We need a powered prosthesis for people who have lost all five digits of the right hand but kept the palm and a working wrist. We'd sell it to prosthetics clinics, who fit it to the wearer and service it at their own bench, so a digit has to come off with hand tools. Each socket is made to measure, and the clinics can send us a scan or a cast. The first wearer's hand ends 55 mm past the wrist and measures 60 x 38 mm at the wrist. Plan on 200 hands a year.

The wearer opens and closes it with two muscle signals from what is left of the hand. It has to do a tip pinch, a three-finger pinch, a key grip and a full fist. A finger should close in 0.8 s and press with at least 7 N at the tip. Each finger must hold 5 kg hung at its middle joint, 20 kg over the four, and must not let go when the power does. It should look like a hand: middle fingertip no more than 205 mm from the wrist edge of the socket, digits no thicker than 22 mm beyond the knuckles. Total mass 500 g with batteries. The wrist must stay free, 40° back and 50° forward. If anything has to sit on the forearm, those run from about 65 x 50 to 85 x 65 mm.

It should last 8 hours on a charge, with batteries that the other hand can swap. Indoor and dry outdoor use, IP40. Anything on the skin has to pass ISO 10993. Keep parts and labour under €4,500 a hand. We have CNC milling and turning, gear cutting, sheet work, plastics printing, small rubber presses and electronics assembly, and suppliers for castings, injection moulding, extrusions, heat treatment and plating.

**Design reasoning**

**What the hand has to carry**

5 kg is 49 N. At the middle joint of the longest finger, 53 mm from the knuckle, that is 49 × 0.053 = 2.6 N m. The wearer will also catch loads on the pad of an open finger, so I size the gear teeth for that. The middle joint is coupled to the knuckle at 1.09:1, so the knuckle then holds 49 × (0.083 + 1.09 × 0.030) = 5.7 N m. Pressing with 7 N at the extreme tip needs about 7 × 0.124 = 0.87 N m.

**Decisions**

1. **Motors inside the fingers.** The socket's room ends 58 mm from its rim and the little knuckle lies at 88 mm. The 30 mm between cannot take a 37 mm gearmotor. Inside the first link, a 10 mm motor fits a 12.44 mm tube, and each digit is a unit that the clinic can change.

2. **A worm at each knuckle.** Spur gears would need a brake to hold a load without power. The motor points back at the wrist and turns a worm through two equal mitre gears. The worm walks round a fixed sector of a 25-tooth wheel of module 0.6. Its lead angle is atan(0.6/7) = 4.9°, so it locks down to a friction coefficient of about 0.08.

3. **A 40:1 gearhead.** With the worm that makes 1000:1. A winding for 19,000 rpm would close 90° in 0.79 s at its free speed, and any drag would make it late, so the motor is wound for 23,000 rpm, or 138°/s. Spring, cover and weight drag on the knuckle with an estimated 0.1 N m. At 20% efficiency that is 0.5 of the motor's 8.4 mN m at stall and costs 6% of the speed, which leaves 130°/s, or 90° in 0.69 s; a 64:1 head would take 1.04 s even at free speed. Current is held to 1.6 A, which gives 4.9 mN m at the motor. The slower winding would need 1.3 A for that, but through the chopping bridge either draws only about 0.9 A from the batteries at stall. At an assumed 20% efficiency the knuckle gets 0.98 N m; less the drag, 0.88 is left for the 0.87 needed.

4. **Hard materials where the teeth are.** The worm is hardened 42CrMo4 and the sector is aluminium bronze CuAl10, throated to wrap the worm. I estimate 480 MPa at one tooth root under 5.7 N m, of 530 allowed. At 2.6 N m the worm's thrust is 2.6/0.0075 = 350 N, taken on the flange of a bronze bush; a threaded plug takes the smaller thrust the other way. Housings and bases are milled 7075-T6.

5. **A tendon for the middle joint.** A second motor per finger would add 16 g each and has no room in the tip. An endless loop of UHMWPE braid runs from a pin 6.2 mm off the knuckle axis to one 5.9 mm off the middle joint. A 5 kg load on the pad pulls it with an estimated 430 N, or 27 N on each of 16 strands. A spring opens the joint.

6. **A thumb that is swung by hand.** A sixth motor would cost money and mass for a movement made once per grip. The thumb swings 95° on a 7 mm shoulder screw between dry bronze washers. Two disc springs press them with 780 N: 2 × 0.15 × 780 N × about 5 mm is a little over 1.1 N m. Its flexion uses the fingers' drive; 7 N at 72 mm needs 0.5 N m.

7. **A printed shell over a soft liner.** A laminate on a cast needs hand work for every wearer, and bays, wire ducts and screw wells would have to be built in. A PA12 shell with walls of about 2 mm, sintered from a scan, has them all. A 3 mm aluminium plate in it carries the fingers, each keyed to its edge with one M3 screw. At rated load the screw takes 49 × 69.5/4.5 = 760 N, or 150 MPa. The 2.5 mm silicone liner opens by a zip; the shell's heel is cut back about 20 mm so that the hand can enter aslant.

8. **Batteries and controller on the forearm.** On the back of the hand, two packs would add at least 9.5 mm of height and hang their weight on the short palm. A band carries a controller pod with a battery holder hinged at each side. The holders turn from 29° to 63° to suit the arm. A silicone bellows takes the wiring over the wrist.

9. **No encoders.** Rising current shows that a finger has met the object, and positions are timed from fully open. This saves sensors and wires in five digits.

**Wires that must bend**

- Each motor has its own two-core lead, with a 42 mm loop behind a finger's knuckle, of which closing takes 34 mm. The thumb's slack is 48 mm, of which closing takes 44 mm.
- Seven thin leads run straight through the bellows. Their slack lies in a meander in the pod's cuff, between two rubber grommets.
- Two amplifiers read two pairs of gold-plated 316 domes; a fifth dome is the ground. Whether the wearer can give two separate signals there is to be tested.
- Flat battery leads slide in slits on the hinge line.

**How 200 hands a year are made**

- Nylon parts: sintered PA12. No moulds to pay off, and left and right holders or three finger lengths cost only a file. Pin holes are reamed.
- Housings, bases, thumb bracket: milled and anodised. Bores that must line up share a set-up.
- Tubes: turned from drawn tube, with milled slots.
- Mitre gears: metal injection moulded. Ten a hand makes 2,000 a year of one shape, enough to justify a tool.
- Sectors: hobbed, then milled. Worms: turned, hardened and ground.
- Liner, covers, bellows, hinge strips: pressed silicone. The liner's mould is made for each wearer.
- Bought: gearmotors, lithium-polymer cells, zip, connectors, pins, disc springs, screws.

**Order of assembly**

1. Slide the plate into the shell, bond and screw it; fit inserts and amplifiers.
2. Build each drive: bushes, worm, plug, gears, gearmotor, cap, tube, then fork or thumb tip.
3. Bond the sector in its base, offer the base to the housing and press in the spindle. Pin on the fingertip, lay in and trim the tendon, add spring and cover.
4. Slide the fingers into their bays and screw them on through the palm. Fit the thumb on its bracket, then its hood.
5. Screw on the wiring harness and plug in the leads. Fit the liner with its domes.
6. Close the pod, then add strap and batteries.

For service the liner comes out first, after two screws, because the plugs lie above it; a finger then comes off with its one screw. The thumb must lift out on its bracket before the middle finger's screw can be reached.

**Check against the brief**

| Target | Verdict |
|---|---|
| Four grips | To be tested; the key grip uses 73° of the thumb's 75° |
| Close in 0.8 s | To be tested; 0.69 s at the estimated drag, and 0.76 s once the batteries are down to 6.8 V |
| 7 N at the tip | To be tested; (0.98 − 0.1)/0.124 = 7.1 N at the assumed efficiency, and if that proves lower the current limit must rise |
| 5 kg a finger, 20 kg in all | To be tested, on the gear teeth (see below) and on the zipped liner and its two anchors, which must keep the hand in |
| Holds without power | To be tested with grease and vibration |
| 205 mm reach | Met, about 185 mm from the shell's rim; not yet shown from the liner's, where 203 to 204 mm leaves little for tolerances: add them up, or trim that rim |
| 22 mm digits | Met, about 20 mm at the thumb |
| 500 g | Missed; I estimate 570 g, and the hand release below adds to it. I know no cheap cure for 70 g or more: once the release's mass is known, would the buyer accept the whole, with the batteries on the forearm? |
| Wrist 40° and 50° | Missed if the band cannot ride, at an estimated 25° back; to be tested on the arm if it is worn loose, for 45° and 60° |
| Forearm sizes | To be tested; estimated opening 58 × 45 to 95 × 76 mm |
| First wearer's hand | Length met, 58 − 2.5 = 55.5 mm for 55; the liner is about 65 mm wide inside at the shell's rim for a wrist of 60, so its width must be matched to the scan |
| 8 hours | To be tested; electronics take 60 mA × 8 h = 480 of 800 mAh, which leaves 320 mAh for grips |
| Batteries swapped by one hand | To be tested; each has one catch and a lifting spring |
| Digit off with hand tools | Met for the index, ring and little fingers; to be tested for the thumb, whose lead runs through a bonded bush that must be prised out, and for the middle finger behind it |
| IP40 | Missed at the hoods: over an open knuckle a finger's leaves 22.7 − 21.3 = 1.4 mm and the thumb's about 25.1 − 21.3 = 3.8 mm, and both let in the 1 mm test wire; they need soft lips |
| ISO 10993 | To be tested |
| €4,500 | Not costed; served by one drive for all digits, printed nylon, the hand-set thumb and no encoders |

Weak spots, all still open:

- Sector flanks see an estimated 520 MPa at stall. Contact pressure grows with the root of the load, so 2.6 N m gives about 850 MPa and 5.7 N m about 1,250 MPa, both above the 660 I allow in running. The sector needs a wider face or a larger wheel, unless a static limit can be worked out for this bronze and a test then leaves no set in flanks or roots; the roots have only about a tenth in hand.
- A worm that holds without power also keeps a grip shut when the battery is flat. Every digit needs a release that the other hand can work without power and no load can trip; its place, room and mass have to be worked out.
- A band strapped so tight that it cannot ride packs the bellows at an estimated 25° of extension and is then pushed up the arm. The bellows must be longer, so that a tight band allows 40° too; its length and the leads' slack have to be worked out.
- Closing fingers pass the thumb's mount by an estimated 0.6 mm. If tolerances and play can use that up, the mount must be cut back.

I have not yet put these changes in the model that follows. I won't issue it without the hand release, the longer bellows and the hoods' lips, or before the teeth and the thumb's clearance are settled and the buyer answers on mass.

design.py (build123d, millimetres) builds the pieces and their assembly, and ends with product, the parts list, where each made piece names the folder of its shop programs. Its other words: bodies: what moves as one, the first standing still; joins: how the copies of a body hold; joints: a tree, each at 0 in the pose drawn; stops: copies that meet at the end of a range; couples: gears, screws, belts and cables; springs: their two ends; cables: drawn only; order: each copy with the way it comes from, and how far; show: about six seconds of the product at work; stands: false if it is held, hung or bolted down; mounted: what a wall, door or bench holds; slings: cloth or cord fast to two bodies; yearly: how many are made in a year; spec: the ratings, loads, sizes and flows of such a product; drives: what moves each axis; tools: tool points with their payload. Part 1 of 4:

FILE: design.py
"""Powered partial-hand prosthesis, right: five worm-driven digits on a socket, with a forearm band."""
import math
from functools import cache

from build123d import *


ADD, CUT, KEEP = Mode.ADD, Mode.SUBTRACT, Mode.INTERSECT

# ---- Pose. Hand: origin in the wrist at the shell's rim, X to the fingertips, Y to the thumb, Z out of the back
HAND = Pos(0, 0, 73.8) * Rot(45, 0, 0)
ROW = Pos(0.2, 19.6, -9.2) * Rot(0, -8, 0) * Rot(-17, 0, 0)  # plane of the four knuckle spindles
FINGERS = {  # spindle x, y in the row; fan; flexion; size
    "index": (95, 25, 15, 10, 6), "middle": (101, 8, 12, 10, 6), "ring": (96.5, -15.5, 5.5, 6, 5), "little": (90, -35.5, 3, 6, 3)}
LINK = {6: 53, 5: 50, 3: 44}  # spindle to middle joint, by size
COVER_CUFF = {6: 30, 5: 34, 3: 29}  # how far a cover reaches back from the middle joint
FLEX_RANGE, TENDON_RATIO, REST_BEND = 90, 1.09, 18  # the tip of an open finger keeps the rest bend
THUMB_AT, THUMB_FAN, THUMB_RISE = (63, 12, -34.3), 15, 35  # the swing axis points at the index and rises, so the opposed thumb leans to the fingers
THUMB_SWING, THUMB_FLEX, THUMB_SIZE = 15, 2, 3
SWING_START, SWING_RANGE, THUMB_RANGE = 20, 95, 75  # the swing starts so far out of the palm's plane; the key grip needs 73 of flexion
BAND = Pos(-40, -6.5, 21) * Rot(0, 0, 17) * Rot(0, -15, 0)  # origin at the bellows' elbow end
HOLDER_DROOP, DROOP_RANGE = 53, (29, 63)

# ---- Knuckle drive. Digit: origin on the spindle, X along the straight digit, Z to its back
MODULE, WHEEL_TEETH, WHEEL_W, BACKLASH, PRESSURE = 0.6, 25, 6, 0.03, 20
WHEEL_FRONT, WHEEL_FLAT, LEAD_IN = 2.3, -4.2, 0.3
HOB_PD, THROAT_W = 7.4, 4.5  # the hob is a little larger than the worm, which lets the grease in
WORM_PD, WORM_HALF, WORM_THRUST, JOURNAL_D, RUN_PLAY = 7, 3.6, 5, 3, 0.04
WORM_X, WORM_LEAD = -(MODULE * WHEEL_TEETH + WORM_PD) / 2, math.pi * MODULE
WORM_OD, WORM_ROOT, LEAD_ANGLE = WORM_PD + 2 * MODULE, WORM_PD - 2.4 * MODULE, math.degrees(math.atan(MODULE / WORM_PD))
WORM_GROOVE, WORM_COLLAR = 0.42, 4.6  # width at the root; thrust collars
MITRE_MODULE, MITRE_TEETH, MITRE_TOE, MITRE_BACK, MITRE_HUB = 0.4, 16, 2.3, 4.5, 4.4  # toe and back from the apex
MITRE_BACKLASH, MITRE_ROOM, SHAFT_D, SHAFT_FLAT = 0.04, 7.8, 2, 0.7
MOTOR_Z, MOTOR_FACE, MOTOR_D, MOTOR_L, GEARHEAD_L, NOSE_D, NOSE_L, NOSE_PITCH = 13.5, -3.5, 10, 37, 14, 8, 2, 0.5
TUBE_Z, CORE_D = MOTOR_Z + 0.3, 0.6  # the motor lies low in its tube, which leaves 0.8 above it for the lead's two cores
KNUCKLE_W, KNUCKLE_BACK, KNUCKLE_FRONT, KNUCKLE_LOW, SHELF_Z = 15, -16.5, 9.4, -8.1, 8.9
KNUCKLE_TOP, COLLAR_LOW, WALL_X = TUBE_Z + KNUCKLE_W / 2, TUBE_Z - KNUCKLE_W / 2, MOTOR_FACE - NOSE_L
LUG_R, LUG_GAP, GAP_BACK, WINDOW_BACK, SLOT_TOP, SLOT_FRONT, SLOT_R = 4.5, 10, -5.7, -8.4, 8.4, 6.9, 2.3
LEAD_HOLE, LEAD_Z, CAP_CENTRE, CAP_RIDGE = 1.8, 19.1, (-6.7, 8.5), 0.3  # the lead curves over the cap about this centre, below its ridges
PLUG_D, BUSH_D, BUSH_FLANGE, LUG_FLANGE, END_PLAY, PRESS = 8.5, 4.5, (6, 0.6), (5.8, 0.5), 0.05, 0.03
PLUG_THREAD, PLUG_KEY = (9, 0.5, 3.9), (2.8, 1, 1.5)  # size, pitch, depth; pin-spanner holes: radius, size, depth
BORE_TOP = WORM_THRUST + END_PLAY + BUSH_FLANGE[1]
SPINDLE_D, SPINDLE_L, SPINDLE_HOLE, SECTOR_BORE, M3_CLEAR = 3, KNUCKLE_W, 2.98, 3.05, 3.4  # the spindle is pressed in flush with the lugs
CAP_SCREW, CAP_SEAT, CAP_THREAD, TAP_ROOM = (-14.6, 5.5), 2.8, 4, 1
TUBE_SCREW, TUBE_SCREW_AT, TUBE_LEDGE, TUBE_TAP = (2, 4), (7.5, 5.6), 2.5, 5.8  # two set screws bear on ledges so far below the tube's axis
CHEEK_BACK, CHEEK_W, FOOT_TOP, FOOT_LOW, FOOT_FRONT, FOOT_BACK = -5.2, 9.8, KNUCKLE_LOW, -14.1, -9, -25
WHEEL_SLOT, PRONG_ROOT, PRONG_R, CHEEK_LEAD = WHEEL_W + 0.1, 2.4, 2.5, 0.4
BASE_WINDOW, BASE_WINDOW_AT = 5, (-1.3, -9.2)  # lightens the block under the sector
SEAT_X, SEAT_Z, SEAT_SCREW = -16.5, -11.1, -21  # rebate that keys a base to the plate's edge
TENDON_D, TENDON_WAY, ANCHOR_PIN, ANCHOR_AT, ANCHOR_HOLE = 0.7, (2, 0.5), (2, CHEEK_W), (4.4, 4.4), 1.98
CROWN_R, CROWN_X = 8, 8.9  # the roof of the tendon's way
CROWN_Z = COLLAR_LOW + TENDON_WAY[1] + CROWN_R
ACCESS_D, ACCESS_AT = 4, (-4.7, 5.3)  # clears the cheeks of a closed digit, whose anchor pin is pushed out through it

# ---- Links
TUBE_D, TUBE_BORE, TUBE_PLAY, FORK_BACK, FORK_SLEEVE = 12.5, 11, 0.06, 6.5, 7.5
TUBE_RELIEF, TUBE_NOTCH = (6, 8), (2.5, 2)  # width and length: over the sector, and for the key of fork or thumb tip
PIP_Z, PIP_PIN, FORK_R, FORK_W, FORK_BALL = TUBE_Z - 0.5, (2, 14), 6.4, 14.4, 7.7
TONGUE_W, TIP_SLOT, TENDON_SLOT, TENDON_Z, HUB_R, KEEL_GROOVE = 8, 4.7, 1.6, -6.2, 2.7, 2.2
SPRING_A, TENDON_AT, TENDON_PIN, SPRING_PIN_L, HOOK_PIN_L = (4.8, 2.6), (5.8, -0.9), (2, TONGUE_W), 11, 8  # cross pins in fork and tip
SPRING_B = {6: (22, 2.4), 5: (17, 2.2), 3: (17, 2.2)}  # the spring's pin in the tip, by size
NYLON_BORE = TUBE_D + 0.15  # sintered sockets bonded on a tube
PIP_PLAY, CROSS_PIN, NYLON_PRESS, REAM_STOCK = 0.1, 1, 0.02, 0.01  # sintered pin holes are drawn small by the reamer's stock
SPRING_D, RETURN_SPRING = 4.2, {6: (0.5, 26, 16.5), 5: (0.45, 19, 12.4)}  # wire, coils, free length inside its loops
INITIAL_TENSION = {6: 1.4, 5: 0.9}  # newtons wound into the return springs
COVER_WALL, DIP_BEND, KNEE_BLEND, CUFF_BEAD = 1.1, 22, 9, (0.3, 3)  # the bead at a cover's mouth: height, length
PHALANX = {6: (21, 38), 5: (16, 31), 3: (14, 27)}  # middle joint to the fixed bend, and to the tip
FINGER_ROWS = [  # along the finger from the middle joint; half width; back; pad
    (-36, 7.3, 7.8, 10), (-25, 7.5, 8, 9.3), (-15, 8.1, 8.6, 8.6), (-11, 8.4, 8.9, 8.6), (-3, 9, 9.3, 8.6), (2, 8.8, 9.1, 7.4),
    (7, 7.8, 7.6, 7.6), (12, 6.7, 6.7, 6.7)]
KNEE_WALLS = {-15: 0.9, -11: 0.65, -3: 0.6, 2: 0.6, 7: 0.65}  # a cover is thin where it bends
COVER_GRIP, TENDON_GROOVE = 0.15, 1.8  # the cuff is stretched over the tube
TIP_ROWS = [(0, 6.7, 6.9, 6.2), (6, 6.1, 5.5, 6.2), (17, 5.6, 4.6, 5.6)]  # on from the fixed bend
THUMB_KNEE, THUMB_BEND, THUMB_TIP_L, THUMB_CUFF = 53, 12, 19, 39
THUMB_WALL = 1.6
THUMB_ROWS = [(-39, 8.6, 8.6, 8.8), (-26, 9.2, 9.4, 9.4), (-8, 9.6, 10.6, 9.2), (0, 9.8, 11, 8.6), (8, 9.2, 9.4, 7.6), (19, 7.5, 7, 5.8)]

# ---- Thumb pivot and mounting plate
SWING_X, PIVOT_D, PIVOT_PILOT, PIVOT_HEAD, PIVOT_SLOT = -26, 7, 2.5, (14, 2.2), (1.5, 1)
PIVOT_THREAD, PIVOT_RELIEF = (5, 0.8, 6.5), (3.9, 1.6)  # size, pitch, length; diameter, width
FRICTION, DISC_SPRING = (14, 7.2, 0.5), (14, 7.2, 0.8, 0.88)  # outside, bore, thickness, fitted height
STOP_R, STOP_D, STOP_HOLE, STOP_DEPTH, NOTCH_W, NOTCH_DEPTH = 7, 2.5, 2.48, 4, 2.5, 2
NOTCH_R = STOP_R - 0.2  # the stop pin runs clear of the notch's inner wall
POST_R, POST_L, POST_H, FLANGE_L, FLANGE_T, FLANGE_SIDE = 7, 9.5, 10, 25, 3.5, -17.5
BRACKET_SCREWS, M3_SINK = [(-3, 6.1), (-3, 13.4), (-12.7, 1), (-12.7, 13.4)], 6.72  # x, z
FLANGE_PLAY, DISH_PLAY = 0.1, 0.9  # round the flange, and under the pivot's cover
THUMB_HOOD_HALF, THUMB_HOOD_WALL, THUMB_HOOD_R, THUMB_HOOD_FRONT = 9.4, 1.3, 6, 7.5  # its radius is about the swing axis
THUMB_HOOD_BACK, THUMB_SEAM, HOOD_TAB = (142, (-40, -110)), FOOT_TOP - 0.3, ((-18.4, -9.4), -13.4)  # radius and centre of its back; x and foot of its screws' tab
PIVOT_COVER, PIVOT_COVER_EDGE = [(-40, -20.3), (-17, -20.3, 6), (-9, -15.3, 9), (THUMB_HOOD_FRONT, -15.3, 6.5)], 3  # its underside
HOOD_MOUTH = [(THUMB_HOOD_FRONT - 0.2, -12), (THUMB_HOOD_FRONT - 0.2, 13, 42), (-8, 36)]  # its rim curves back over the housing
HOOD_SCREWS, HOOD_SCREW = [(-16, -11.1), (-11.8, -11.1)], (2, 5)  # x, z
THUMB_LEAD_AT, LEAD_BUSH, BUSH_BACK = (2, -11, 27), (4.6, 1.3, 5, 0.7), 5.5  # where the lead turns into the hood; outside, bore, length, slit
POST_Z = FOOT_TOP + FRICTION[2]
PIVOT_L = POST_Z - FOOT_LOW + FRICTION[2] + 2 * DISC_SPRING[3]
PLATE_T, PLATE_SIDE = 3, 7.8  # its sides lie so far outside the index and the little finger, which makes it 73 wide
PLATE_BACK = [("little", -29, -PLATE_SIDE), ("index", -35.5, 3), ("index", -27, PLATE_SIDE)]
PLATE_SCREWS, PLATE_LIP, PLATE_SHELF = [(66, -15.5), (67, 0), (64, 13)], 4.5, 3.2  # the shell's lips below and above it

# ---- Shell and liner
SHELL_ROWS = [  # x; little-finger side; thumb side; palm; back; crown y; widest z; the liner's back
    (-20, -37, 31.5, -25, 21.5, -3, 0, 19.5), (-8, -40, 32, -25, 21.5, -3, 0, 19.5), (2, -41, 33, -25, 22, -3, 1, 20),
    (13, -43, 37, -26, 23.5, -3, 1, 21.5), (20, -44.5, 42, -26.5, 28.5, -3, 2, 22.5), (28, -47.5, 48, -27, 33.5, -3, 2, 24),
    (40, -51.5, 52.5, -26, 35, -6, 3, 25.5), (55, -54, 49, -22, 33, -14, 3, 25.5), (68, -53.5, 43, -17, 30, -19, 5, 25),
    (84, -52, 43, -12, 28, -21, 10, 25)]
SHELL_END, ROOM_END, FULLNESS = (55, 27), (48, 10), 2.6  # where a rounded end starts, and its depth
SECTION_ROWS = [(-26, 0, 0, 0.15), (8, 0.03, 0, 0.15), (36, 0.55, -0.05, 0.12), (70, 1, -0.33, -0.15), (128, 1, -0.33, -0.15)]  # x; fan of the skin's lines; lean in y, z
SIDE_RAYS = (0, 8, 16, 24, 32, 40, 48, 56, 65, 75, 86, 97, 108, 119, 129, 138, 145, 151, 156, 160, 164, 167.5, 171, 174, 177, 180)  # from the back round to the palm
SHELL_WALL, LINER_WALL, LINER_RIM, LINER_SQUEEZE = 2, 2.5, -18, 0.4
RIDGE_ROWS = [  # along a finger from its spindle; half width; crest; depth of its rounded back; the valley beside it
    (-60, 3.5, 12, 12, 9, -8, 9), (-47, 6, 19.5, 20, 14.5, -14.5, 9), (-36, 8.4, 22.1, 24, 17.8, -16.8, 7), (-26, 9.4, 23.1, 20, 19.2, -17, 4.6),
    (-15, 9.6, 24.6, 13, 19.2, -17, 4.4), (-5, 9.8, 25.6, 10, 19, -16.9, 4.2), (2, 9.7, 25.3, 9.6, 18.6, -16.3, 3.4), (10, 9.3, 24, 9.3, 17.4, -16, 3), (30, 9.3, 23, 9.3, 16, -16, 3)]
RIDGE_FULLNESS, VALLEY_BLEND, BACK_BLEND, FLANK_HALF, PALM_FURROW = 2.15, 3.4, 5, 9.35, 1.8
MOUTH_ROWS = [(-21, -4.6), (-14.5, 1.8), (-9, 5.6), (-1, 8.2), (12, 9.7), (28, 9.3)]  # height over the spindles; how far the hoods reach past them
MOUTH_STEPS, WEB_BACK, WEB_ROOF = (8.3, 8.9, 9.6, 12.6, 9.8, 9.2), 0.5, 16.8  # how far each mouth reaches toward the next
WEB_ENDS = [("little", -2), ("little", 15), ("ring", 0), ("ring", 18), ("index", -13), ("index", 2)]
BAY_W, BAY_TOP, CAP_PLAY, BAY_BACK, SLOT_PLAY, DUCT_AT, DUCT_D = 15.8, 23.4, 0.8, -24, 0.15, (-4.6, 13.5), 4.4
BAY_ROWS = [(-24, 18, 7), (-15, 20.6, 6.5), (-7, 23.2, 5.8), (-2, BAY_TOP, 5.5), (3, BAY_TOP, 5.8), (11, 22.5, 7.2)]  # along it; roof; corner radius
POCKET_TOP, POCKET_WALL, HEEL_SIDE, PALM_POCKET, SCREW_WELL = 17.6, 1.7, -46.5, (-22, -16.2), 6.2  # in the row
BACK_POCKETS = [[(19.5, 18, 1.5), (48.5, 18), (48.5, 13), (58, 13), (58, 33, 2), (52, 36.5, 3), (43, 37.5, 6), (34, 44, 4), (19.5, 35, 2)],
                [(19.5, -20, 1), (19.5, -35.5, 1.5), (30.8, -36.5, 1.5), (30.8, -30.5, 1), (22.8, -30.5, 2), (22.8, -20, 1)], [(44.5, -30.5, 1.5), (44.5, -39, 1.5), (50.5, -40, 1.5), (50.5, -30.5, 1.5)]]
MOUND_ROWS = [(-24, -3, 15), (-6, -5.2, 13.5), (8, -5.2, 13.5), (18, -4.6, 14.2), (30, 1, 14)]  # along the swing axis; the middle and half width of its top
MOUND_TOP, MOUND_AT, MOUND_HALF, MOUND_EDGE, MOUND_FLARE, MOUND_BLEND, MOUND_HEEL, MOUND_ROOF = -7, 8, 18, 7, 0.12, 9, 24.5, -17.6
PAD_W, PAD_TOP, PAD_L = 36, 32, 25.5  # the cuff's pad ends in a crease, where the dome of the back rises
TRIM_LINE = [  # the shell's rim: from the cuff along the zip and round its end, then over the palm
    (0, 0, 32), (0, -9, 32), (0, -17, 28), (0.3, -23, 21), (0.7, -30, 18), (3.5, -36, 14.5), (9, -38.6, 13.4), (17, -40, 14.5), (28, -42, 18.5), (37, -43.5, 21),
    (45, -45.5, 20.5), (51, -50, 16.5), (55, -53.5, 9.5), (56, -53.5, 2), (54.5, -52, -5), (49, -46.5, -12.5), (38, -36, -20), (26.5, -21, -25.5), (20.5, -3, -27),
    (20, 14, -25), (20.5, 28, -20), (19, 37, -11), (14, 37, -3.5), (6.5, 34, -0.5), (0.5, 32.5, 2.5), (-1.8, 30.5, 9), (-2.4, 26, 15), (-0.6, 20, 20), (0, 17, 28), (0, 9, 32)]
TRIM_FOCUS, TRIM_BEVEL, BACK_FALL = (-3, 2), 0.3, [(-60, 0), (-50, 0), (-31, 1), (0, 1)]  # the rim is cut toward this y, z; by y, how the dome falls to the liner
THENAR_WINDOW, THENAR_BULGE, THENAR_FLARE = (47, 2, 11, 16), 4, [(35, -0.4), (57, 4)]  # centre x, z and half sizes; the liner stands out through it
SHELL_SCREWS, CUFF_SCREW_X = [(5.5, 30), (8, -31)], 6
DOME_SITES, DOME_D, DOME_H = [(29, -24), (46, -24), (31, 22), (43, 24), (37.5, -31)], 8, 2  # the last is the ground
STUD_D, STUD_L, STUD_SHOULDER, STUD_RELIEF, STUD_FLATS = 3, 6, 4, (2.2, 0.8), (2, 1.4)
RING_LUG, LUG_TAB, DOME_POCKET = (7, 3.2, 0.8), (6, 2), (9.5, 4.8)
ANCHOR, ANCHOR_TOP, ANCHOR_SLOT = (11, 1, 6), SHELL_WALL - 0.3, (1, 0.6)  # flange, its thickness, barrel; its end under the screw's head
ANCHOR_RELIEF = (4.5, 1.3)  # drilled for the fillet and the thread's run-out under that head
AMP_SITES, AMP_Z, WIRE_WAY, THUMB_WAY_Y, THUMB_GROOVE = [(41.5, -10), (41.5, 5)], 30.8, (-18.5, 16), 16, 23
DIGIT_SOCKET, SENSOR_SOCKET, SOCKET_H, SOCKET_X, SOCKET_PITCH = 3.2, 3.6, 2.4, (19, 28), 3.9
ZIP_FROM, ZIP_TO, ZIP_Z, PULL_L = -11, 54, 2, 14
ZIP_RISE, ZIP_BAND = [(28, 0), (36, 0), (44, 0.6), (49, 1.5), (54, 3.7), (58, 0)], 13  # along x, the liner rises flush with the shell at the zip's end; half height
ZIP_WELT = [(3, 4.1), (-1.2, 4.1), (-1.2, 5.3), (-0.5, 6.2), (3, 7.4)]  # y and z from the zip's line

# ---- Bellows and band
CUFF_W, CUFF_H, CUFF_L, CUFF_Z, CUFF_R = 34, 10.6, 6, 25.6, 4
SLEEVE_W, SLEEVE_L = 32, 23
SLEEVE_WALL, CUFF_BORE, NECK_L, NECK_WALL, NECK_SQUEEZE, FERRULE_WALL = 1, 2.5, 3.5, 1, 0.25, 0.9  # the first two in from the sleeve's outside
LEAD_D, PAIR_D, LEAD_PITCH, RIBBON_Y = 1.6, 1.1, 1.2, 8.8  # motor leads lie on the thumb's side, sensor leads on the other
GROMMET_L, GROMMET_X, MEANDER = 3, -20.5, 8  # the leads swing so far to each side in the sleeve
DIGIT_LEADS = ("index", "thumb", "middle", "ring", "little")
BELLOWS_W, BELLOWS_H, BELLOWS_WALL, RIBS, RIB_DEPTH, COLLARS = 33.6, 11.2, 0.55, 6, 3.1, (4, 6.5)
POD_L, POD_W, POD_LOW, POD_SEAM, POD_TOP, POD_WALL, POD_R = 61, 36, -7, -4, 6, 1.4, 4
POD_X = -SLEEVE_L - POD_L / 2
BUTTON_AT, BUTTON_D, BUTTON_PLAY, BUTTON_TRAVEL, LAMP_AT, LAMP_D, SWITCH_H = (20.5, 9), 5, 0.5, 0.25, (19, -10), 2, 1.9
POD_SCREWS = [(x, y) for x in (-23.5, 12) for y in (-12.5, 12.5)]
BOARD, BOARD_Z, BOARD_HOLE = (54, 32, 1), -2, 2.4
HINGE_Y, HINGE_Z, HINGE_GAP, HINGE_T, HINGE_L = 19.5, -3.5, 1.5, 1.6, 55
HINGE_IN_TRAY, HINGE_SQUEEZE, BEAD_D = 2.4, 0.25, 2.5
FLEX_X, FLEX_T, FLEX_PITCH, FLEX_SLIT = -17.5, 0.3, 3.2, (2.3, 0.4)  # the batteries' flat leads, 2 wide, and their slits in the hinge strip
HOLDER_W, TRAY_T, HOLDER_H, HOLDER_HOOD = 38, 4.5, 14, 6.5
PACK_L, PACK_W, PACK_H, PACK_WALL, PACK_R = 52.5, 37, 9.5, 1.1, 3.5
PACK_SIDE, PACK_GRIP = 1.5, (42, 4.5, 0.6)  # the long walls; the finger recess in each: length, height, depth
TRAY_SEAM, GUARD_FOOT = (0.6, 0.3), 28  # the seam round a tray: width, depth; the catch's guard sweeps out to this width
CATCH_W, CATCH_T, CATCH_LEDGE, CATCH_HOOK = 11, 1.1, 5, 1.3
CATCH_ROOT, CATCH_GUARD, TRAY_FLOOR, PACK_HEEL, PACK_LIFT, PACK_NOSE = 11, 8.6, 1.5, 1.9, 0.35, 1.5
EJECT_X, EJECT_D, EJECT_WIRE, EJECT_COILS, EJECT_FREE = 14, 4, 0.3, 4, 7
CELL, PACK_BOARD, AMP_BOARD = (40, 32, 6.5), (7, 31, 0.8), (18, 13, 0.8)
AMP_PADS = (-7.5, 5.3, (-4, -1.5, 1))  # x of the lead's pads; y and x of the dome wires'
CELL_TAB, CONTACT_PITCH = 13.4, 4
STRAP_W, STRAP_T, STRAP_PIN, LUG_AT, LUG_L = 25, 1, (3, 40), (21.5, -9.5), 44
STRAP_LEG, STRAP_FALL, PATCH_T, PATCH_ARC, LUG_D, BUCKLE = 18, 55, 1, 70, 6.6, (30, 12, 7.5)
TAIL_LIFT, TAIL_KNEE, TAIL_SPARE = 30, 6, 27  # the tail's spare end rises over the buckle: angle, radius, length


# ======== Features
def both(half):
    return (-half, half)


def polar(r, degrees):
    return (r * math.cos(math.radians(degrees)), r * math.sin(math.radians(degrees)))


def at(place, *point):
    return (place * Pos(*point)).position


def way(place, *direction):
    return at(place, *direction) - place.position


def block(xs, ys, zs, mode=ADD, place=Location()):
    low, high = zip(*map(sorted, (xs, ys, zs)))
    add(Solid.make_box(*(b - a for a, b in zip(low, high)), Plane(low)).moved(place), mode=mode)


def rod(d, start, end, mode=ADD, place=Location()):
    a, b = at(place, *start), at(place, *end)
    add(Solid.make_cylinder(d / 2, (b - a).length, Plane(a, z_dir=b - a)), mode=mode)


def lead_in(d, mouth, inward):
    """Chamfers the mouth of a bore."""
    add(Solid.make_cone(d / 2 + LEAD_IN, d / 2 - LEAD_IN, 2 * LEAD_IN, Plane(mouth, z_dir=inward)), mode=CUT)


def outline(corners):
    """A face through corners (u, v) or (u, v, radius)."""
    with BuildSketch() as sketch:
        Polygon(*[c[:2] for c in corners], align=None)
        for u, v, r in (c for c in corners if len(c) > 2 and c[2]):
            fillet(sketch.vertices().sort_by_distance((u, v, 0))[0], r)
    return sketch.face()


def oblong(us, vs, r=0, r_top=None):
    top = r if r_top is None else r_top
    return outline([(us[0], vs[0], r), (us[1], vs[0], r), (us[1], vs[1], top), (us[0], vs[1], top)])


def prism(face, axis, span, mode=ADD, place=Location()):
    """Extrudes a sketch over a span of an axis; the sketch lies in (y, z), (x, z) or (x, y)."""
    plane, unit = {"X": (Plane.YZ, Vector(1, 0, 0)), "Y": (Plane.XZ, Vector(0, 1, 0)), "Z": (Plane.XY, Vector(0, 0, 1))}[axis]
    add(Solid.extrude(face.moved(Pos(unit * span[0]) * plane.location), unit * (span[1] - span[0])).moved(place), mode=mode)


def turned(profile, mode=ADD):
    """Revolves (diameter, z) corners about Z."""
    revolve(outline([(c[0] / 2, *c[1:]) for c in profile]).moved(Plane.XZ.location), Axis.Z, mode=mode)


def ring(outside, bore, length, lead=0):
    with BuildPart() as piece:
        rod(outside, (0, 0, 0), (0, 0, length))
        if lead:
            chamfer(piece.edges().filter_by(GeomType.CIRCLE), lead)
        if bore:
            rod(bore, (0, 0, 0), (0, 0, length), CUT)
    return piece.part


def fair(rows, x):
    """The row at x, on smooth curves that pass through the given rows without overshoot."""
    x = min(max(x, rows[0][0]), rows[-1][0])
    k = max(i for i in range(len(rows) - 1) if rows[i][0] <= x)

    def slope(i, c):
        p, q = ((rows[j + 1][c] - rows[j][c]) / (rows[j + 1][0] - rows[j][0]) for j in (max(i - 1, 0), min(i, len(rows) - 2)))
        return 2 * p * q / (p + q) if p * q > 0 else 0

    h = rows[k + 1][0] - rows[k][0]
    t = (x - rows[k][0]) / h
    return [(1 - t) ** 2 * ((1 + 2 * t) * rows[k][c] + t * h * slope(k, c)) + t * t * ((3 - 2 * t) * rows[k + 1][c] + (t - 1) * h * slope(k + 1, c))
            for c in range(1, len(rows[0]))]


def steps(a, b, count):
    return [a + (b - a) * k / count for k in range(count + 1)]


def hoop(points):
    return Wire([Edge.make_spline(points, periodic=True, parameters=list(range(len(points) + 1)))])


def tooth_half_angle(module, teeth, r, backlash):
    """Half of an involute tooth's thickness at radius r, in degrees."""
    pitch, pressure = module * teeth / 2, math.radians(PRESSURE)
    here = math.acos(min(1, pitch * math.cos(pressure) / r))
    return math.degrees((math.pi * module / 2 - backlash) / (2 * pitch) + math.tan(pressure) - pressure - math.tan(here) + here)


def toothed(teeth, flank, z):
    """A gear's outline at height z from one flank: (radius, half angle) from root to tip."""
    edges = []
    for k in range(teeth):
        up, down, following = ([Vector(*polar(r, 360 * n / teeth + side * a), z) for r, a in flank] for n, side in ((k, -1), (k, 1), (k + 1, -1)))
        edges += [Edge.make_spline(up), Edge.make_line(up[-1], down[-1]), Edge.make_spline(down[::-1]), Edge.make_line(down[0], following[0])]
    return Wire(edges)


# ======== Knuckle drive
def housing_side():
    return outline([(KNUCKLE_BACK, KNUCKLE_LOW), (GAP_BACK, KNUCKLE_LOW), (LUG_R, -3.4, 4), (LUG_R, COLLAR_LOW), (KNUCKLE_FRONT, COLLAR_LOW),
                    (KNUCKLE_FRONT, KNUCKLE_TOP), (WALL_X, KNUCKLE_TOP), (WALL_X, SHELF_Z), (KNUCKLE_BACK, SHELF_Z)])


def housing_end():
    return oblong(both(KNUCKLE_W / 2), (KNUCKLE_LOW, KNUCKLE_TOP), 0, KNUCKLE_W / 2 - 0.1)


def lug_gap_end():
    return oblong(both(LUG_GAP / 2), (KNUCKLE_LOW - 3, COLLAR_LOW), SLOT_R)


def lug_gap_plan():
    return oblong((GAP_BACK, LUG_R + 3), both(LUG_GAP / 2), SLOT_R)


def wheel_slot():
    return oblong((GAP_BACK, SLOT_FRONT), both(LUG_GAP / 2), SLOT_R)


def wheel_window():
    return oblong(both(LUG_GAP / 2), both(COLLAR_LOW), SLOT_R)


def tendon_way():
    """Its roof is crowned, for the loaded tendon bends over it and slides."""
    with BuildSketch() as side:
        add(oblong((SLOT_FRONT, KNUCKLE_FRONT), (COLLAR_LOW, SLOT_TOP)))
        with Locations((CROWN_X, CROWN_Z)):
            Circle(CROWN_R, mode=CUT)
    return side.face()


def make_knuckle_housing():
    """One bored block carries worm, gearmotor and tube, and pivots on two lugs."""
    with BuildPart() as housing:
        prism(housing_side(), "Y", both(KNUCKLE_W / 2))
        prism(housing_end(), "X", (KNUCKLE_BACK, KNUCKLE_FRONT), KEEP)
        prism(lug_gap_end(), "X", (GAP_BACK, KNUCKLE_FRONT), CUT)
        prism(lug_gap_plan(), "Z", (KNUCKLE_LOW, COLLAR_LOW), CUT)
        prism(wheel_slot(), "Z", (COLLAR_LOW, SLOT_TOP), CUT)
        prism(wheel_window(), "X", (GAP_BACK, WINDOW_BACK), CUT)
        rod(PLUG_D, (WORM_X, 0, KNUCKLE_LOW), (WORM_X, 0, BORE_TOP), CUT)
        rod(PLUG_THREAD[0], (WORM_X, 0, KNUCKLE_LOW), (WORM_X, 0, KNUCKLE_LOW + PLUG_THREAD[2]), CUT)
        rod(BUSH_D, (WORM_X, 0, BORE_TOP), (WORM_X, 0, SHELF_Z), CUT)
        lead_in(PLUG_D, (WORM_X, 0, KNUCKLE_LOW), (0, 0, 1))
        for d, (x, z) in ((BUSH_D, (0, 0)), (ACCESS_D, ACCESS_AT)):
            rod(d, (x, -KNUCKLE_W, z), (x, KNUCKLE_W, z), CUT)
        for side in both(1):
            seat = (0, side * (KNUCKLE_W / 2 - LUG_FLANGE[1]), 0)
            rod(LUG_FLANGE[0] + 0.2, seat, (0, side * KNUCKLE_W, 0), CUT)
            lead_in(BUSH_D, seat, (0, -side, 0))
        rod(TUBE_D, (MOTOR_FACE, 0, TUBE_Z), (KNUCKLE_FRONT, 0, TUBE_Z), CUT)
        lead_in(TUBE_D, (KNUCKLE_FRONT, 0, TUBE_Z), (-1, 0, 0))
        for d, z in ((NOSE_D, MOTOR_Z), (LEAD_HOLE, LEAD_Z)):
            rod(d, (WALL_X, 0, z), (MOTOR_FACE, 0, z), CUT)
        prism(tendon_way(), "Y", both(TENDON_WAY[0] / 2), CUT)
        for (x, y), z, up, d, core, deep in ((CAP_SCREW, SHELF_Z, -1, 1.6, 1.25, CAP_THREAD), (TUBE_SCREW_AT, COLLAR_LOW, 1, TUBE_SCREW[0], 1.6, TUBE_TAP)):
            for side in both(y):
                rod(d, (x, side, z), (x, side, z + up * deep), CUT)
                rod(core, (x, side, z), (x, side, z + up * (deep + TAP_ROOM)), CUT)
    return housing.part


def make_knuckle_cap():
    """Shuts the mitre gears in and sweeps clear under its hood; the motor lead is bonded in the groove over its back.
    The ridges pass the hood's roof by 0.9 at the least, and the lead by 1.2."""
    (x, z), floor = CAP_CENTRE, LEAD_Z - LEAD_D / 2
    side = lambda top: outline([(x + z - top, 0), (0, 0), (0, top), (x + z - top, top, top - z)])
    with BuildPart() as room:
        turned([(0, -6), (MITRE_ROOM, -6), (MITRE_ROOM, -2.4), (MITRE_ROOM - 2, -1.3), (0, -1.3)])
    with BuildPart() as cap:
        prism(side(floor + LEAD_D + CAP_RIDGE), "Y", both(KNUCKLE_W / 2))
        block((-20, 0), both(LEAD_D / 2 - 0.05), (0, KNUCKLE_TOP), CUT)
        prism(side(floor), "Y", both(LEAD_D))
        prism(oblong(both(KNUCKLE_W / 2), (SHELF_Z, KNUCKLE_TOP), 0, KNUCKLE_W / 2 - 0.1), "X", (KNUCKLE_BACK, WALL_X - 0.1), KEEP)
        revolve(outline([(0, -KNUCKLE_W / 2 - 0.2), *[(BAY_TOP - CAP_PLAY, y, 6) for y in both(KNUCKLE_W / 2 + 0.2)], (0, KNUCKLE_W / 2 + 0.2)]), Axis.Y, mode=KEEP)
        for turn in (0, -90):
            add(room.part.moved(Pos(WORM_X, 0, MOTOR_Z) * Rot(0, turn, 0)), mode=CUT)
        block((WORM_X + 1.2, WALL_X), both(MITRE_ROOM / 2 + 0.1), (SHELF_Z, MOTOR_Z + 0.5), CUT)
        for y in both(CAP_SCREW[1]):
            rod(1.8, (CAP_SCREW[0], y, SHELF_Z), (CAP_SCREW[0], y, KNUCKLE_TOP), CUT)
            prism(oblong((KNUCKLE_BACK - 2, CAP_SCREW[0] + 1.7), sorted((y - math.copysign(1.7, y), y * 2)), 1.6), "Z", (SHELF_Z + CAP_SEAT, KNUCKLE_TOP), CUT)
    return cap.part


WORM_ENDS = (MOTOR_Z - MITRE_TOE, KNUCKLE_LOW + 0.2, MOTOR_Z - MITRE_BACK)  # top, foot, the gear's seat


def make_worm():
    """Single start, right hand, self-locking; a flat drives it."""
    top, foot, seat = WORM_ENDS
    journal, flank, start = JOURNAL_D - RUN_PLAY, math.tan(math.radians(PRESSURE)), -3.5 * WORM_LEAD
    depth = (WORM_OD - WORM_ROOT) / 2 + 0.1
    gap = outline([(WORM_ROOT / 2 + r, start + side * (WORM_GROOVE / 2 + r * flank)) for r, side in ((0, -1), (depth, -1), (depth, 1), (0, 1))])
    groove = Solid.sweep(gap.moved(Plane.XZ.location), Wire([Edge.make_helix(WORM_LEAD, WORM_LEAD, WORM_PD / 2, (0, 0, start))]), is_frenet=True)
    with BuildPart() as worm:
        turned([(0, foot), (journal, foot), (journal, -WORM_THRUST), (WORM_COLLAR, -WORM_THRUST), (WORM_COLLAR, -WORM_HALF),
                (WORM_OD, -WORM_HALF), (WORM_OD, WORM_HALF), (WORM_COLLAR, WORM_HALF), (WORM_COLLAR, WORM_THRUST), (journal, WORM_THRUST), (journal, seat),
                (SHAFT_D, seat), (SHAFT_D, top - 0.2), (SHAFT_D - 0.4, top), (0, top)])
        for k in range(1, 6):
            add(groove.moved(Pos(0, 0, k * WORM_LEAD)), mode=CUT)
        block((SHAFT_FLAT, SHAFT_D), both(SHAFT_D), (seat, top), CUT)
    return worm.part


def sector_outline():
    return oblong((-WHEEL_FRONT, 10), (WHEEL_FLAT, 10))


def throat_shift(y):
    """How far the worm falls away from the sector at y from its middle plane, in modules; the teeth's ends are left clear of it."""
    return (math.hypot(HOB_PD / 2, min(abs(y), THROAT_W / 2)) - HOB_PD / 2) / MODULE


def make_worm_sector():
    """Its throated teeth wrap the worm and bear along lines 5 mm long, two at a time mostly; its flat bears on the base's slot.
    One tooth alone takes 520 MPa on its flank at stall, of 660. With 5 kg on the tip of an open finger, tendon included, the worm holds 5.7 N m:
    480 MPa at one root, of 530. Drawn aluminium bronze CuAl10Ni5Fe4 R740."""
    pitch, twist, sections = MODULE * WHEEL_TEETH / 2, math.degrees(2 / WORM_PD / WHEEL_TEETH), []
    for y in steps(-WHEEL_W / 2, WHEEL_W / 2, 8):
        rise = MODULE * throat_shift(y)
        thinning = BACKLASH - 2 * rise * math.tan(math.radians(PRESSURE))
        flank = [(r, tooth_half_angle(MODULE, WHEEL_TEETH, r, thinning)) for r in steps(pitch + rise - 1.25 * MODULE, pitch + MODULE + 0.1, 4)]
        sections.append(toothed(WHEEL_TEETH, flank, y).rotate(Axis.Z, twist * y))
    with BuildPart() as sector:
        add(Solid.make_loft(sections))
        rod(2 * (pitch + MODULE), (0, 0, -WHEEL_W), (0, 0, WHEEL_W), KEEP)
        prism(sector_outline(), "Z", both(WHEEL_W), KEEP)
        rod(SECTOR_BORE, (0, 0, -WHEEL_W), (0, 0, WHEEL_W), CUT)
        for side in both(1):
            lead_in(SECTOR_BORE, (0, 0, side * WHEEL_W / 2), (0, 0, -side))
    return sector.part


def make_mitre_gear():
    """The pitch cone's apex is the origin."""
    cone, virtual = MITRE_MODULE * MITRE_TEETH / math.sqrt(2), MITRE_TEETH * math.sqrt(2)
    heights = steps(-1.25 * MITRE_MODULE, MITRE_MODULE, 3)
    flank = [((cone + h) / (cone - h), math.sqrt(2) * tooth_half_angle(MITRE_MODULE, virtual, cone + h, MITRE_BACKLASH)) for h in heights]
    heel = MITRE_MODULE * MITRE_TEETH
    with BuildPart() as gear:
        add(Solid.make_loft([toothed(MITRE_TEETH, [(k * z, a) for k, a in flank], -z) for z in (1.5, 5)], ruled=True))
        turned([(0, -MITRE_BACK), (MITRE_HUB, -MITRE_BACK), (MITRE_HUB + 0.1, -heel / 2 - 0.5), (heel - 1, -heel / 2 - 0.5), (heel + 1, -heel / 2 + 0.5),
                (5.2, -1.7), (4, -MITRE_TOE), (0, -MITRE_TOE)], KEEP)
        with BuildSketch():
            Circle(SHAFT_D / 2 + 0.02)
            with Locations((SHAFT_FLAT + 0.02, 0)):
                Rectangle(SHAFT_D, 2 * SHAFT_D, align=(Align.MIN, Align.CENTER), mode=CUT)
        extrude(amount=-MITRE_BACK, mode=CUT)
    return gear.part


WORM_BUSH = (BUSH_FLANGE, SHELF_Z - 0.1 - WORM_THRUST - END_PLAY, JOURNAL_D)  # flange, length, bore
LUG_BUSH = (LUG_FLANGE, (KNUCKLE_W - LUG_GAP) / 2, SPINDLE_D + 0.05)
WORM_PLUG = (PLUG_THREAD[0], JOURNAL_D, -KNUCKLE_LOW - WORM_THRUST - END_PLAY, LEAD_IN)


def bush_profile(flange, length):
    d = BUSH_D + PRESS
    return [(d - 0.4, length), (d, length - LEAD_IN), (d, flange[1]), flange, (flange[0], 0)]


def make_bush(flange, length, bore):
    """Pressed in until its flange seats."""
    with BuildPart() as bush:
        turned([(bore, length), *bush_profile(flange, length), (bore, 0)])
        lead_in(bore, (0, 0, 0), (0, 0, 1))
    return bush.part


def make_worm_bush():
    return make_bush(*WORM_BUSH)


def make_worm_plug():
    """Takes the worm's thrust on opening, 130 N; turning it sets the end play."""
    r, d, deep = PLUG_KEY
    with BuildPart() as plug:
        add(ring(*WORM_PLUG))
        for y in both(r):
            rod(d, (0, y, 0), (0, y, deep), CUT)
    return plug.part


def make_lug_bush():
    return make_bush(*LUG_BUSH)


def base_side(back):
    """The foot stops the open housing, and the front face the closed one."""
    ear = COLLAR_LOW - ANCHOR_AT[0]
    return outline([(back, FOOT_LOW), (COLLAR_LOW, FOOT_LOW, 5), (COLLAR_LOW, ANCHOR_AT[1] + ear, ear), (ANCHOR_AT[0] - 1, ANCHOR_AT[1] + ear, ear),
                    (CHEEK_BACK, 3.2, 4), (CHEEK_BACK, FOOT_TOP), (back, FOOT_TOP)])


def thumb_base_side():
    """A nose meets the housing's collar at the end of the thumb's shorter stroke."""
    root, tip = (at(Rot(0, THUMB_RANGE, 0), x, 0, COLLAR_LOW) for x in (SLOT_FRONT - 1, KNUCKLE_FRONT + 1))
    nose = outline([(0, FOOT_LOW), (tip.X, FOOT_LOW, 5), (tip.X, tip.Z), (root.X, root.Z), (COLLAR_LOW - 1, 1), (0, 0)])
    return (base_side(SWING_X - KNUCKLE_W / 2) + nose).face()


def base_plan(back, r):
    half = [(back, KNUCKLE_W / 2, r), (FOOT_FRONT, KNUCKLE_W / 2, 0), (FOOT_FRONT, CHEEK_W / 2, 0), (KNUCKLE_FRONT, CHEEK_W / 2, 0)]
    return outline([(x, -y, c) for x, y, c in half] + half[::-1])


def base_blank(side, r, *pins):
    box = side.bounding_box()
    with BuildPart() as base:
        prism(side, "Y", both(KNUCKLE_W / 2))
        prism(base_plan(box.min.X, r), "Z", (FOOT_LOW, box.max.Y), KEEP)
        block((CHEEK_BACK, KNUCKLE_FRONT), both(WHEEL_SLOT / 2), (WHEEL_FLAT, SLOT_TOP), CUT)
        prism(oblong((PRONG_ROOT, 2 * KNUCKLE_FRONT), both(WHEEL_SLOT / 2), PRONG_R), "Z", (FOOT_LOW, 0), CUT)
        for y in (*both(WHEEL_SLOT / 2), *both(CHEEK_W / 2)):
            prism(outline([(y, box.max.Y - CHEEK_LEAD), (y + 0.6, box.max.Y - CHEEK_LEAD + 0.6), (y - 0.6, box.max.Y - CHEEK_LEAD + 0.6)]), "X", both(KNUCKLE_FRONT), CUT)
        rod(BASE_WINDOW, *[(BASE_WINDOW_AT[0], y, BASE_WINDOW_AT[1]) for y in both(CHEEK_W)], CUT)
        for d, (x, z) in ((SPINDLE_HOLE, (0, 0)), *pins):
            rod(d, (x, -CHEEK_W, z), (x, CHEEK_W, z), CUT)
            lead_in(d, (x, CHEEK_W / 2, z), (0, -1, 0))
    return base.part


def make_finger_base():
    with BuildPart() as base:
        add(base_blank(base_side(FOOT_BACK), 0, (ANCHOR_HOLE, ANCHOR_AT)))
        block((FOOT_BACK, SEAT_X), both(KNUCKLE_W), (SEAT_Z, 0), CUT)
        rod(M3_CLEAR, (SEAT_SCREW, 0, FOOT_LOW), (SEAT_SCREW, 0, 0), CUT)
    return base.part


NOTCH_ENDS = (-90 - SWING_START, -90 - SWING_START - SWING_RANGE)


def swing_notch():
    """The stop pin runs in it and meets its ends."""
    with BuildSketch() as notch:
        with BuildLine():
            arc = CenterArc((SWING_X, 0), NOTCH_R, NOTCH_ENDS[0], -SWING_RANGE)
        SlotArc(arc, NOTCH_W)
        for angle in NOTCH_ENDS:
            with Locations(Pos(SWING_X, 0) * Rot(0, 0, angle) * Pos(NOTCH_R + 1, 0)):
                Rectangle(2, NOTCH_W)
    return notch.face()


def make_thumb_base():
    with BuildPart() as base:
        add(base_blank(thumb_base_side(), KNUCKLE_W / 2 - 0.1))
        rod(PIVOT_D, (SWING_X, 0, FOOT_LOW), (SWING_X, 0, 0), CUT)
        lead_in(PIVOT_D, (SWING_X, 0, FOOT_LOW), (0, 0, 1))
        prism(swing_notch(), "Z", (FOOT_TOP - NOTCH_DEPTH, FOOT_TOP), CUT)
        for x, z in HOOD_SCREWS:
            for d, deep in (HOOD_SCREW, (1.6, HOOD_SCREW[1] + TAP_ROOM)):
                for side in both(1):
                    rod(d, (x, side * KNUCKLE_W / 2, z), (x, side * (KNUCKLE_W / 2 - deep), z), CUT)
    return base.part


def thumb_hood_body(inset):
    """Round about the swing axis, and widening to the housing at the angle at which the swing starts."""
    r, half, front, (back, (x, z)) = THUMB_HOOD_R - inset, THUMB_HOOD_HALF - inset, THUMB_HOOD_FRONT + inset, THUMB_HOOD_BACK
    apex = SWING_X - r / polar(1, SWING_START)[1]
    shoulder = apex + half / math.tan(math.radians(SWING_START))
    with BuildPart() as body:
        prism(outline([(apex, 0, r), (shoulder, -half, 10 - inset), (front, -half), (front, half), (shoulder, half, 10 - inset)]), "Z", (THUMB_SEAM + 0.2 - inset, 40))
        rod(2 * (back - inset), (x, -20, z), (x, 20, z), KEEP)
        fillet(body.faces().sort_by(Axis.Z)[-1].edges().sort_by(Axis.X)[:-1], r - 0.3)
    return body.part


def hood_tab(play=0.0):
    (back, front), foot = HOOD_TAB
    return oblong((back - play, front + play), (foot - play, FOOT_TOP + 2), 2.2 + play, 0)


def make_thumb_hood():
    """Swings with the thumb and shuts its drive and its lead's slack in, as the shell's hoods do for the fingers; the lead comes in by a slot round the axis."""
    back, over, side, z = SWING_X + POST_R + 0.6, POST_Z + POST_L + 0.5, KNUCKLE_W / 2, THUMB_LEAD_AT[2]
    slot = [(SWING_X, 0)] + [(SWING_X + u, v) for u, v in (polar(10, a) for a in steps(NOTCH_ENDS[1] + 5, NOTCH_ENDS[0] + 35, 3))]
    with BuildPart() as hood:
        add(thumb_hood_body(0))
        add(thumb_hood_body(THUMB_HOOD_WALL), mode=CUT)
        prism(hood_tab(), "Y", (side, THUMB_HOOD_HALF))
        block((back - 1, 0), (0, BAY_W / 2), (THUMB_SEAM - 0.1, 0), CUT)
        block((-40, back), both(BAY_W), (-20, over), CUT)
        prism(outline(slot), "Z", (z - 2, z + 1), CUT)
        prism(outline([*HOOD_MOUTH, (20, HOOD_MOUTH[-1][1]), (20, HOOD_MOUTH[0][1])]), "Y", both(BAY_W), CUT)
        for x, height in HOOD_SCREWS:
            rod(HOOD_SCREW[0] + 0.2, (x, 0, height), (x, BAY_W, height), CUT)
    return hood.part


def make_thumb_pivot_cover():
    """The hood's other half: it rounds off the base and the pivot's spring stack where they face the grip."""
    half, side = THUMB_HOOD_HALF, KNUCKLE_W / 2
    with BuildPart() as cover:
        with BuildSketch(Plane.XY.offset(THUMB_SEAM)):
            SlotCenterPoint((0, 0), (SWING_X, 0), 2 * half)
        extrude(amount=-20)
        prism(outline([*PIVOT_COVER, (THUMB_HOOD_FRONT, 0), (PIVOT_COVER[0][0], 0)]), "Y", both(BAY_W), KEEP)
        fillet([edge for edge in cover.faces().sort_by(Axis.Y)[0].edges() if edge.bounding_box().max.Z < FOOT_LOW], PIVOT_COVER_EDGE)
        block((SWING_X, FOOT_FRONT + 0.2), (-side, side + 0.2), (FOOT_LOW, 0), CUT)
        block((FOOT_FRONT, 2 * KNUCKLE_FRONT), both(CHEEK_W / 2 + 0.2), (FOOT_LOW, 0), CUT)
        for d, floor in ((PIVOT_HEAD[0] + 0.7, pivot_profile()[-1][1] + POST_Z + PIVOT_PILOT - 0.4), (KNUCKLE_W + 0.6, FOOT_LOW - 0.2), (2 * STOP_R + STOP_D + 0.5, FOOT_TOP - NOTCH_DEPTH)):
            rod(d, (SWING_X, 0, floor), (SWING_X, 0, 0), CUT)
        prism(hood_tab(0.2), "Y", (0, BAY_W), CUT)
        for x, height in HOOD_SCREWS:
            rod(HOOD_SCREW[0] + 0.2, (x, 0, height), (x, -BAY_W, height), CUT)
    return cover.part


def lead_bush_section():
    outside, bore, _, slit = LEAD_BUSH
    with BuildSketch() as section:
        Circle(outside / 2)
        Circle(bore / 2, mode=CUT)
        add(oblong((0, outside), both(slit / 2)), mode=CUT)
    return section.face()


def make_lead_bush():
    """Goes over the thumb's lead from the side, and grips it when it is pushed into the duct's mouth and bonded."""
    with BuildPart() as bush:
        prism(lead_bush_section(), "Z", (-LEAD_BUSH[2], 0))
    return bush.part


def bracket_end(corner=0):
    top = FLANGE_T - POST_H
    return outline([(FLANGE_SIDE, -POST_H), (POST_R, -POST_H), (POST_R, POST_R, POST_R - 0.1), (-POST_R, POST_R, POST_R - 0.1), (-POST_R, top, corner), (FLANGE_SIDE, top)])

def make_thumb_bracket():
    """Z is the swing axis; the flange lies dry in a pocket of the palm at -Y, under four countersunk screws.
    The thumb lifts out on it for service, which frees the pivot and the screws of the fingers behind it."""
    with BuildPart() as bracket:
        prism(bracket_end(), "Z", (POST_Z, POST_Z + POST_L))
        block((FLANGE_SIDE, POST_R), (-POST_H, FLANGE_T - POST_H), (POST_Z, POST_Z + FLANGE_L))
        rod(PIVOT_THREAD[0], (0, 0, POST_Z), (0, 0, POST_Z + POST_L), CUT)
        rod(PIVOT_D, (0, 0, POST_Z), (0, 0, POST_Z + PIVOT_PILOT), CUT)
        lead_in(PIVOT_D, (0, 0, POST_Z), (0, 0, 1))
        rod(STOP_HOLE, (0, -STOP_R, POST_Z), (0, -STOP_R, POST_Z + STOP_DEPTH), CUT)
        rod(STOP_D - 0.2, (0, -STOP_R, POST_Z), (0, -STOP_R, POST_Z + STOP_DEPTH + 0.6), CUT)
        with Locations(*[Plane((x, FLANGE_T - POST_H, z), z_dir=(0, 1, 0)) for x, z in BRACKET_SCREWS]):
            CounterSinkHole(M3_CLEAR / 2, M3_SINK / 2, FLANGE_T, 90)
    return bracket.part


def pivot_profile():
    (thread, _, length), (neck, relief), d, head = PIVOT_THREAD, PIVOT_RELIEF, PIVOT_D - RUN_PLAY, -PIVOT_PILOT - PIVOT_L
    return [(thread - 1, length), (thread, length - 0.5), (thread, relief), (neck, relief), (neck, 0), (d - 2 * LEAD_IN, 0), (d, -LEAD_IN), (d, head),
            (PIVOT_HEAD[0], head), (PIVOT_HEAD[0], head - PIVOT_HEAD[1])]


def make_thumb_pivot():
    """A shoulder screw whose shoulder stands in the bracket's pilot and takes the bending. Seated, it presses two disc springs with 780 N:
    at a friction of 0.15 the dry washers hold 1.1 N m, and the base stays flat on them up to 5.4 N m."""
    end = pivot_profile()[-1][1]
    with BuildPart() as pivot:
        turned([(0, PIVOT_THREAD[2]), *pivot_profile(), (0, end)])
        block(both(PIVOT_HEAD[0]), both(PIVOT_SLOT[0] / 2), (end, end + PIVOT_SLOT[1]), CUT)
    return pivot.part


def washer_outline():
    with BuildSketch() as washer:
        Circle(FRICTION[0] / 2)
        Circle(FRICTION[1] / 2, mode=CUT)
        add(oblong(both(STOP_D / 2 + 0.2), (-2 * STOP_R, STOP_D / 2 + 0.2 - STOP_R), 0, 1), mode=CUT)
    return washer.face()


def make_friction_washer():
    """Notched for the stop pin."""
    with BuildPart() as washer:
        prism(washer_outline(), "Z", (0, FRICTION[2]))
    return washer.part


def make_disc_spring():
    outside, bore, t, high = DISC_SPRING
    with BuildPart() as spring:
        turned([(bore, 0), (outside, high - t), (outside, high), (bore, t)])
    return spring.part


def make_gearmotor():
    """Z runs from the gearhead's face to the terminals."""
    with BuildPart() as motor:
        turned([(SHAFT_D + 0.06, -NOSE_L), (NOSE_D, -NOSE_L), (NOSE_D, 0), (MOTOR_D, 0), (MOTOR_D, GEARHEAD_L - 0.2), (MOTOR_D - 0.4, GEARHEAD_L),
                (MOTOR_D, GEARHEAD_L + 0.2), (MOTOR_D, MOTOR_L - 0.4), (MOTOR_D - 0.8, MOTOR_L), (0, MOTOR_L), (0, 5.1), (6.1, 5.1), (6.1, 3.95), (SHAFT_D + 0.06, 3.95)])
        for y in both(3):
            block(both(0.6), (y - 0.15, y + 0.15), (MOTOR_L, MOTOR_L + 1.2))
    return motor.part


def make_gearmotor_shaft():
    tip, seat = (WORM_X + x - MOTOR_FACE for x in (MITRE_TOE, MITRE_BACK))
    with BuildPart() as shaft:
        turned([(0, tip), (SHAFT_D, tip), (SHAFT_D, 4), (6, 4), (6, 5), (0, 5)])
        block((SHAFT_FLAT, SHAFT_D), both(SHAFT_D), (tip, seat), CUT)
    return shaft.part


# ======== Links and covers
def tube_sizes(size):
    return (TUBE_D - TUBE_PLAY, TUBE_BORE, LINK[size] - FORK_BACK - 1 - MOTOR_FACE, LEAD_IN)


def tube_slots(size):
    """Slots milled from the palm side, +X: width, the middle and the centre of one end (y, z), floor."""
    length, (x, y), (key, deep) = tube_sizes(size)[2], TUBE_SCREW_AT, TUBE_NOTCH
    return [(TUBE_RELIEF[0], (0, -4), (0, TUBE_RELIEF[1] - TUBE_RELIEF[0] / 2), 4), (key, (0, length + 2), (0, length - deep + key / 2), 5),
            *[(key, (side * 9, x - MOTOR_FACE), (side * y, x - MOTOR_FACE), TUBE_LEDGE) for side in both(1)]]


def make_motor_tube(size):
    """The set screws on its two ledges clock it and clamp it; with them undone it draws off the motor."""
    with BuildPart() as tube:
        add(ring(*tube_sizes(size)))
        for width, a, b, floor in tube_slots(size):
            with BuildSketch(Plane.YZ.offset(floor)):
                SlotCenterPoint(a, b, width)
            extrude(amount=TUBE_D, mode=CUT)
    return tube.part


def tube_key(x, z):
    """Stands in the notch of a tube that ends at x, with its axis at height z."""
    half = TUBE_NOTCH[0] / 2 - 0.05
    prism(oblong((x - TUBE_NOTCH[1] + 0.2, x + 0.9), both(half), half - 0.1), "Z", (z - TUBE_D / 2 - 0.05, z - MOTOR_D / 2))


def bend_of(size):
    return REST_BEND + TENDON_RATIO * next(f[3] for f in FINGERS.values() if f[4] == size)


def bone(knees, s):
    """x, z and tilt at s along a digit that bends at knees (place, angle)."""
    x = z = tilt = passed = 0
    for knee, angle in [k for k in knees if k[0] < s] + [(s, 0)]:
        dx, dz = polar(knee - passed, -tilt)
        x, z, tilt, passed = x + dx, z + dz, tilt + angle, knee
    return x, z, tilt


def digit_skin(rows, knees, start, end, wall=0.0, dome=6):
    """A digit's outside, or the room within a wall, from start to its round end."""
    sections = []
    stations = [(s, 1) for s in steps(start, end - dome, round((end - dome - start) / math.radians(21 * (dome - wall))))]
    stations += [(end - dome + polar(dome - wall, a)[1], polar(1, a)[0]) for a in range(21, 90, 21)]
    for s, size in stations:
        near = [(bone(knees, s + d), KNEE_BLEND - abs(d)) for d in steps(-KNEE_BLEND, KNEE_BLEND, 48)]
        total = sum(weight for _, weight in near)
        x, z, tilt = (sum(place[k] * weight for place, weight in near) / total for k in range(3))
        frame = Pos(x, 0, z) * Rot(0, tilt, 0)
        half, back, pad = (v - wall for v in fair(rows, s))
        round_about = [polar(size, 22.5 * k) for k in range(16)]
        sections.append(hoop([at(frame, 0, half * u, (back - pad) / 2 + (back + pad) / 2 * v) for u, v in round_about]))
    return Solid.make_loft(sections)


def finger_rows(size):
    return FINGER_ROWS + [(PHALANX[size][0] + s, *sizes) for s, *sizes in TIP_ROWS]


def finger_skin(size, rows=None, wall=0.0, past=0):
    (knee, length), (high, long), mouth = PHALANX[size], CUFF_BEAD, -COVER_CUFF[size]
    bead = [(s, *(v + rise for v in fair(FINGER_ROWS, s))) for s, rise in ((mouth, high), (mouth + long, 0))]
    rows = rows or bead + finger_rows(size)[1:]
    return digit_skin(rows, [(0, bend_of(size)), (knee, DIP_BEND)], mouth - past, length, wall)


def finger_room(size):
    """A cover's inside: its cuff grips the tube, and a groove lets the tendon run straight."""
    r, rise, mouth = (TUBE_D - COVER_GRIP) / 2 + COVER_WALL, TUBE_Z - PIP_Z, -COVER_CUFF[size] - 0.5
    rows = [(row[0], r, r + rise, r - rise) for row in FINGER_ROWS[:2]]
    rows += [(s, *(v + COVER_WALL - KNEE_WALLS.get(s, COVER_WALL) for v in sizes)) for s, *sizes in finger_rows(size)[2:]]
    with BuildPart() as room:
        add(finger_skin(size, rows, COVER_WALL, 1))
        prism(outline([(mouth, 0.9 - fair(FINGER_ROWS, mouth)[2]), (-12, -7), (-12, 0), (mouth, 0)]), "Y", both(TENDON_GROOVE / 2))
    return room.part


def thumb_skin(wall=0.0, past=0):
    return digit_skin(THUMB_ROWS, [(0, THUMB_BEND)], -THUMB_CUFF - past, THUMB_TIP_L, wall, 9)


def make_finger_cover(size):
    """Silicone of 20 Shore A, creased on the palm side: it resists the joint with about 0.5 N mm a degree."""
    with BuildPart() as cover:
        add(finger_skin(size))
        add(finger_room(size), mode=CUT)
    return cover.part


def make_thumb_cover():
    with BuildPart() as cover:
        add(thumb_skin())
        add(thumb_skin(COVER_WALL, 1), mode=CUT)
    return cover.part


def make_thumb_tip():
    tube_end = MOTOR_FACE + tube_sizes(THUMB_SIZE)[2] - THUMB_KNEE
    with BuildPart() as hollow:
        add(thumb_skin(COVER_WALL + THUMB_WALL))
        block((-2 * THUMB_CUFF, tube_end + 2), both(20), both(20), CUT)
    with BuildPart() as tip:
        add(thumb_skin(COVER_WALL - COVER_GRIP / 2, -1))
        add(hollow.part, mode=CUT)
        rod(NYLON_BORE, (-THUMB_CUFF, 0, 0), (tube_end, 0, 0), CUT)
        rod(TUBE_BORE, (tube_end, 0, 0), (tube_end + 3, 0, 0), CUT)
        tube_key(tube_end, 0)
    return tip.part
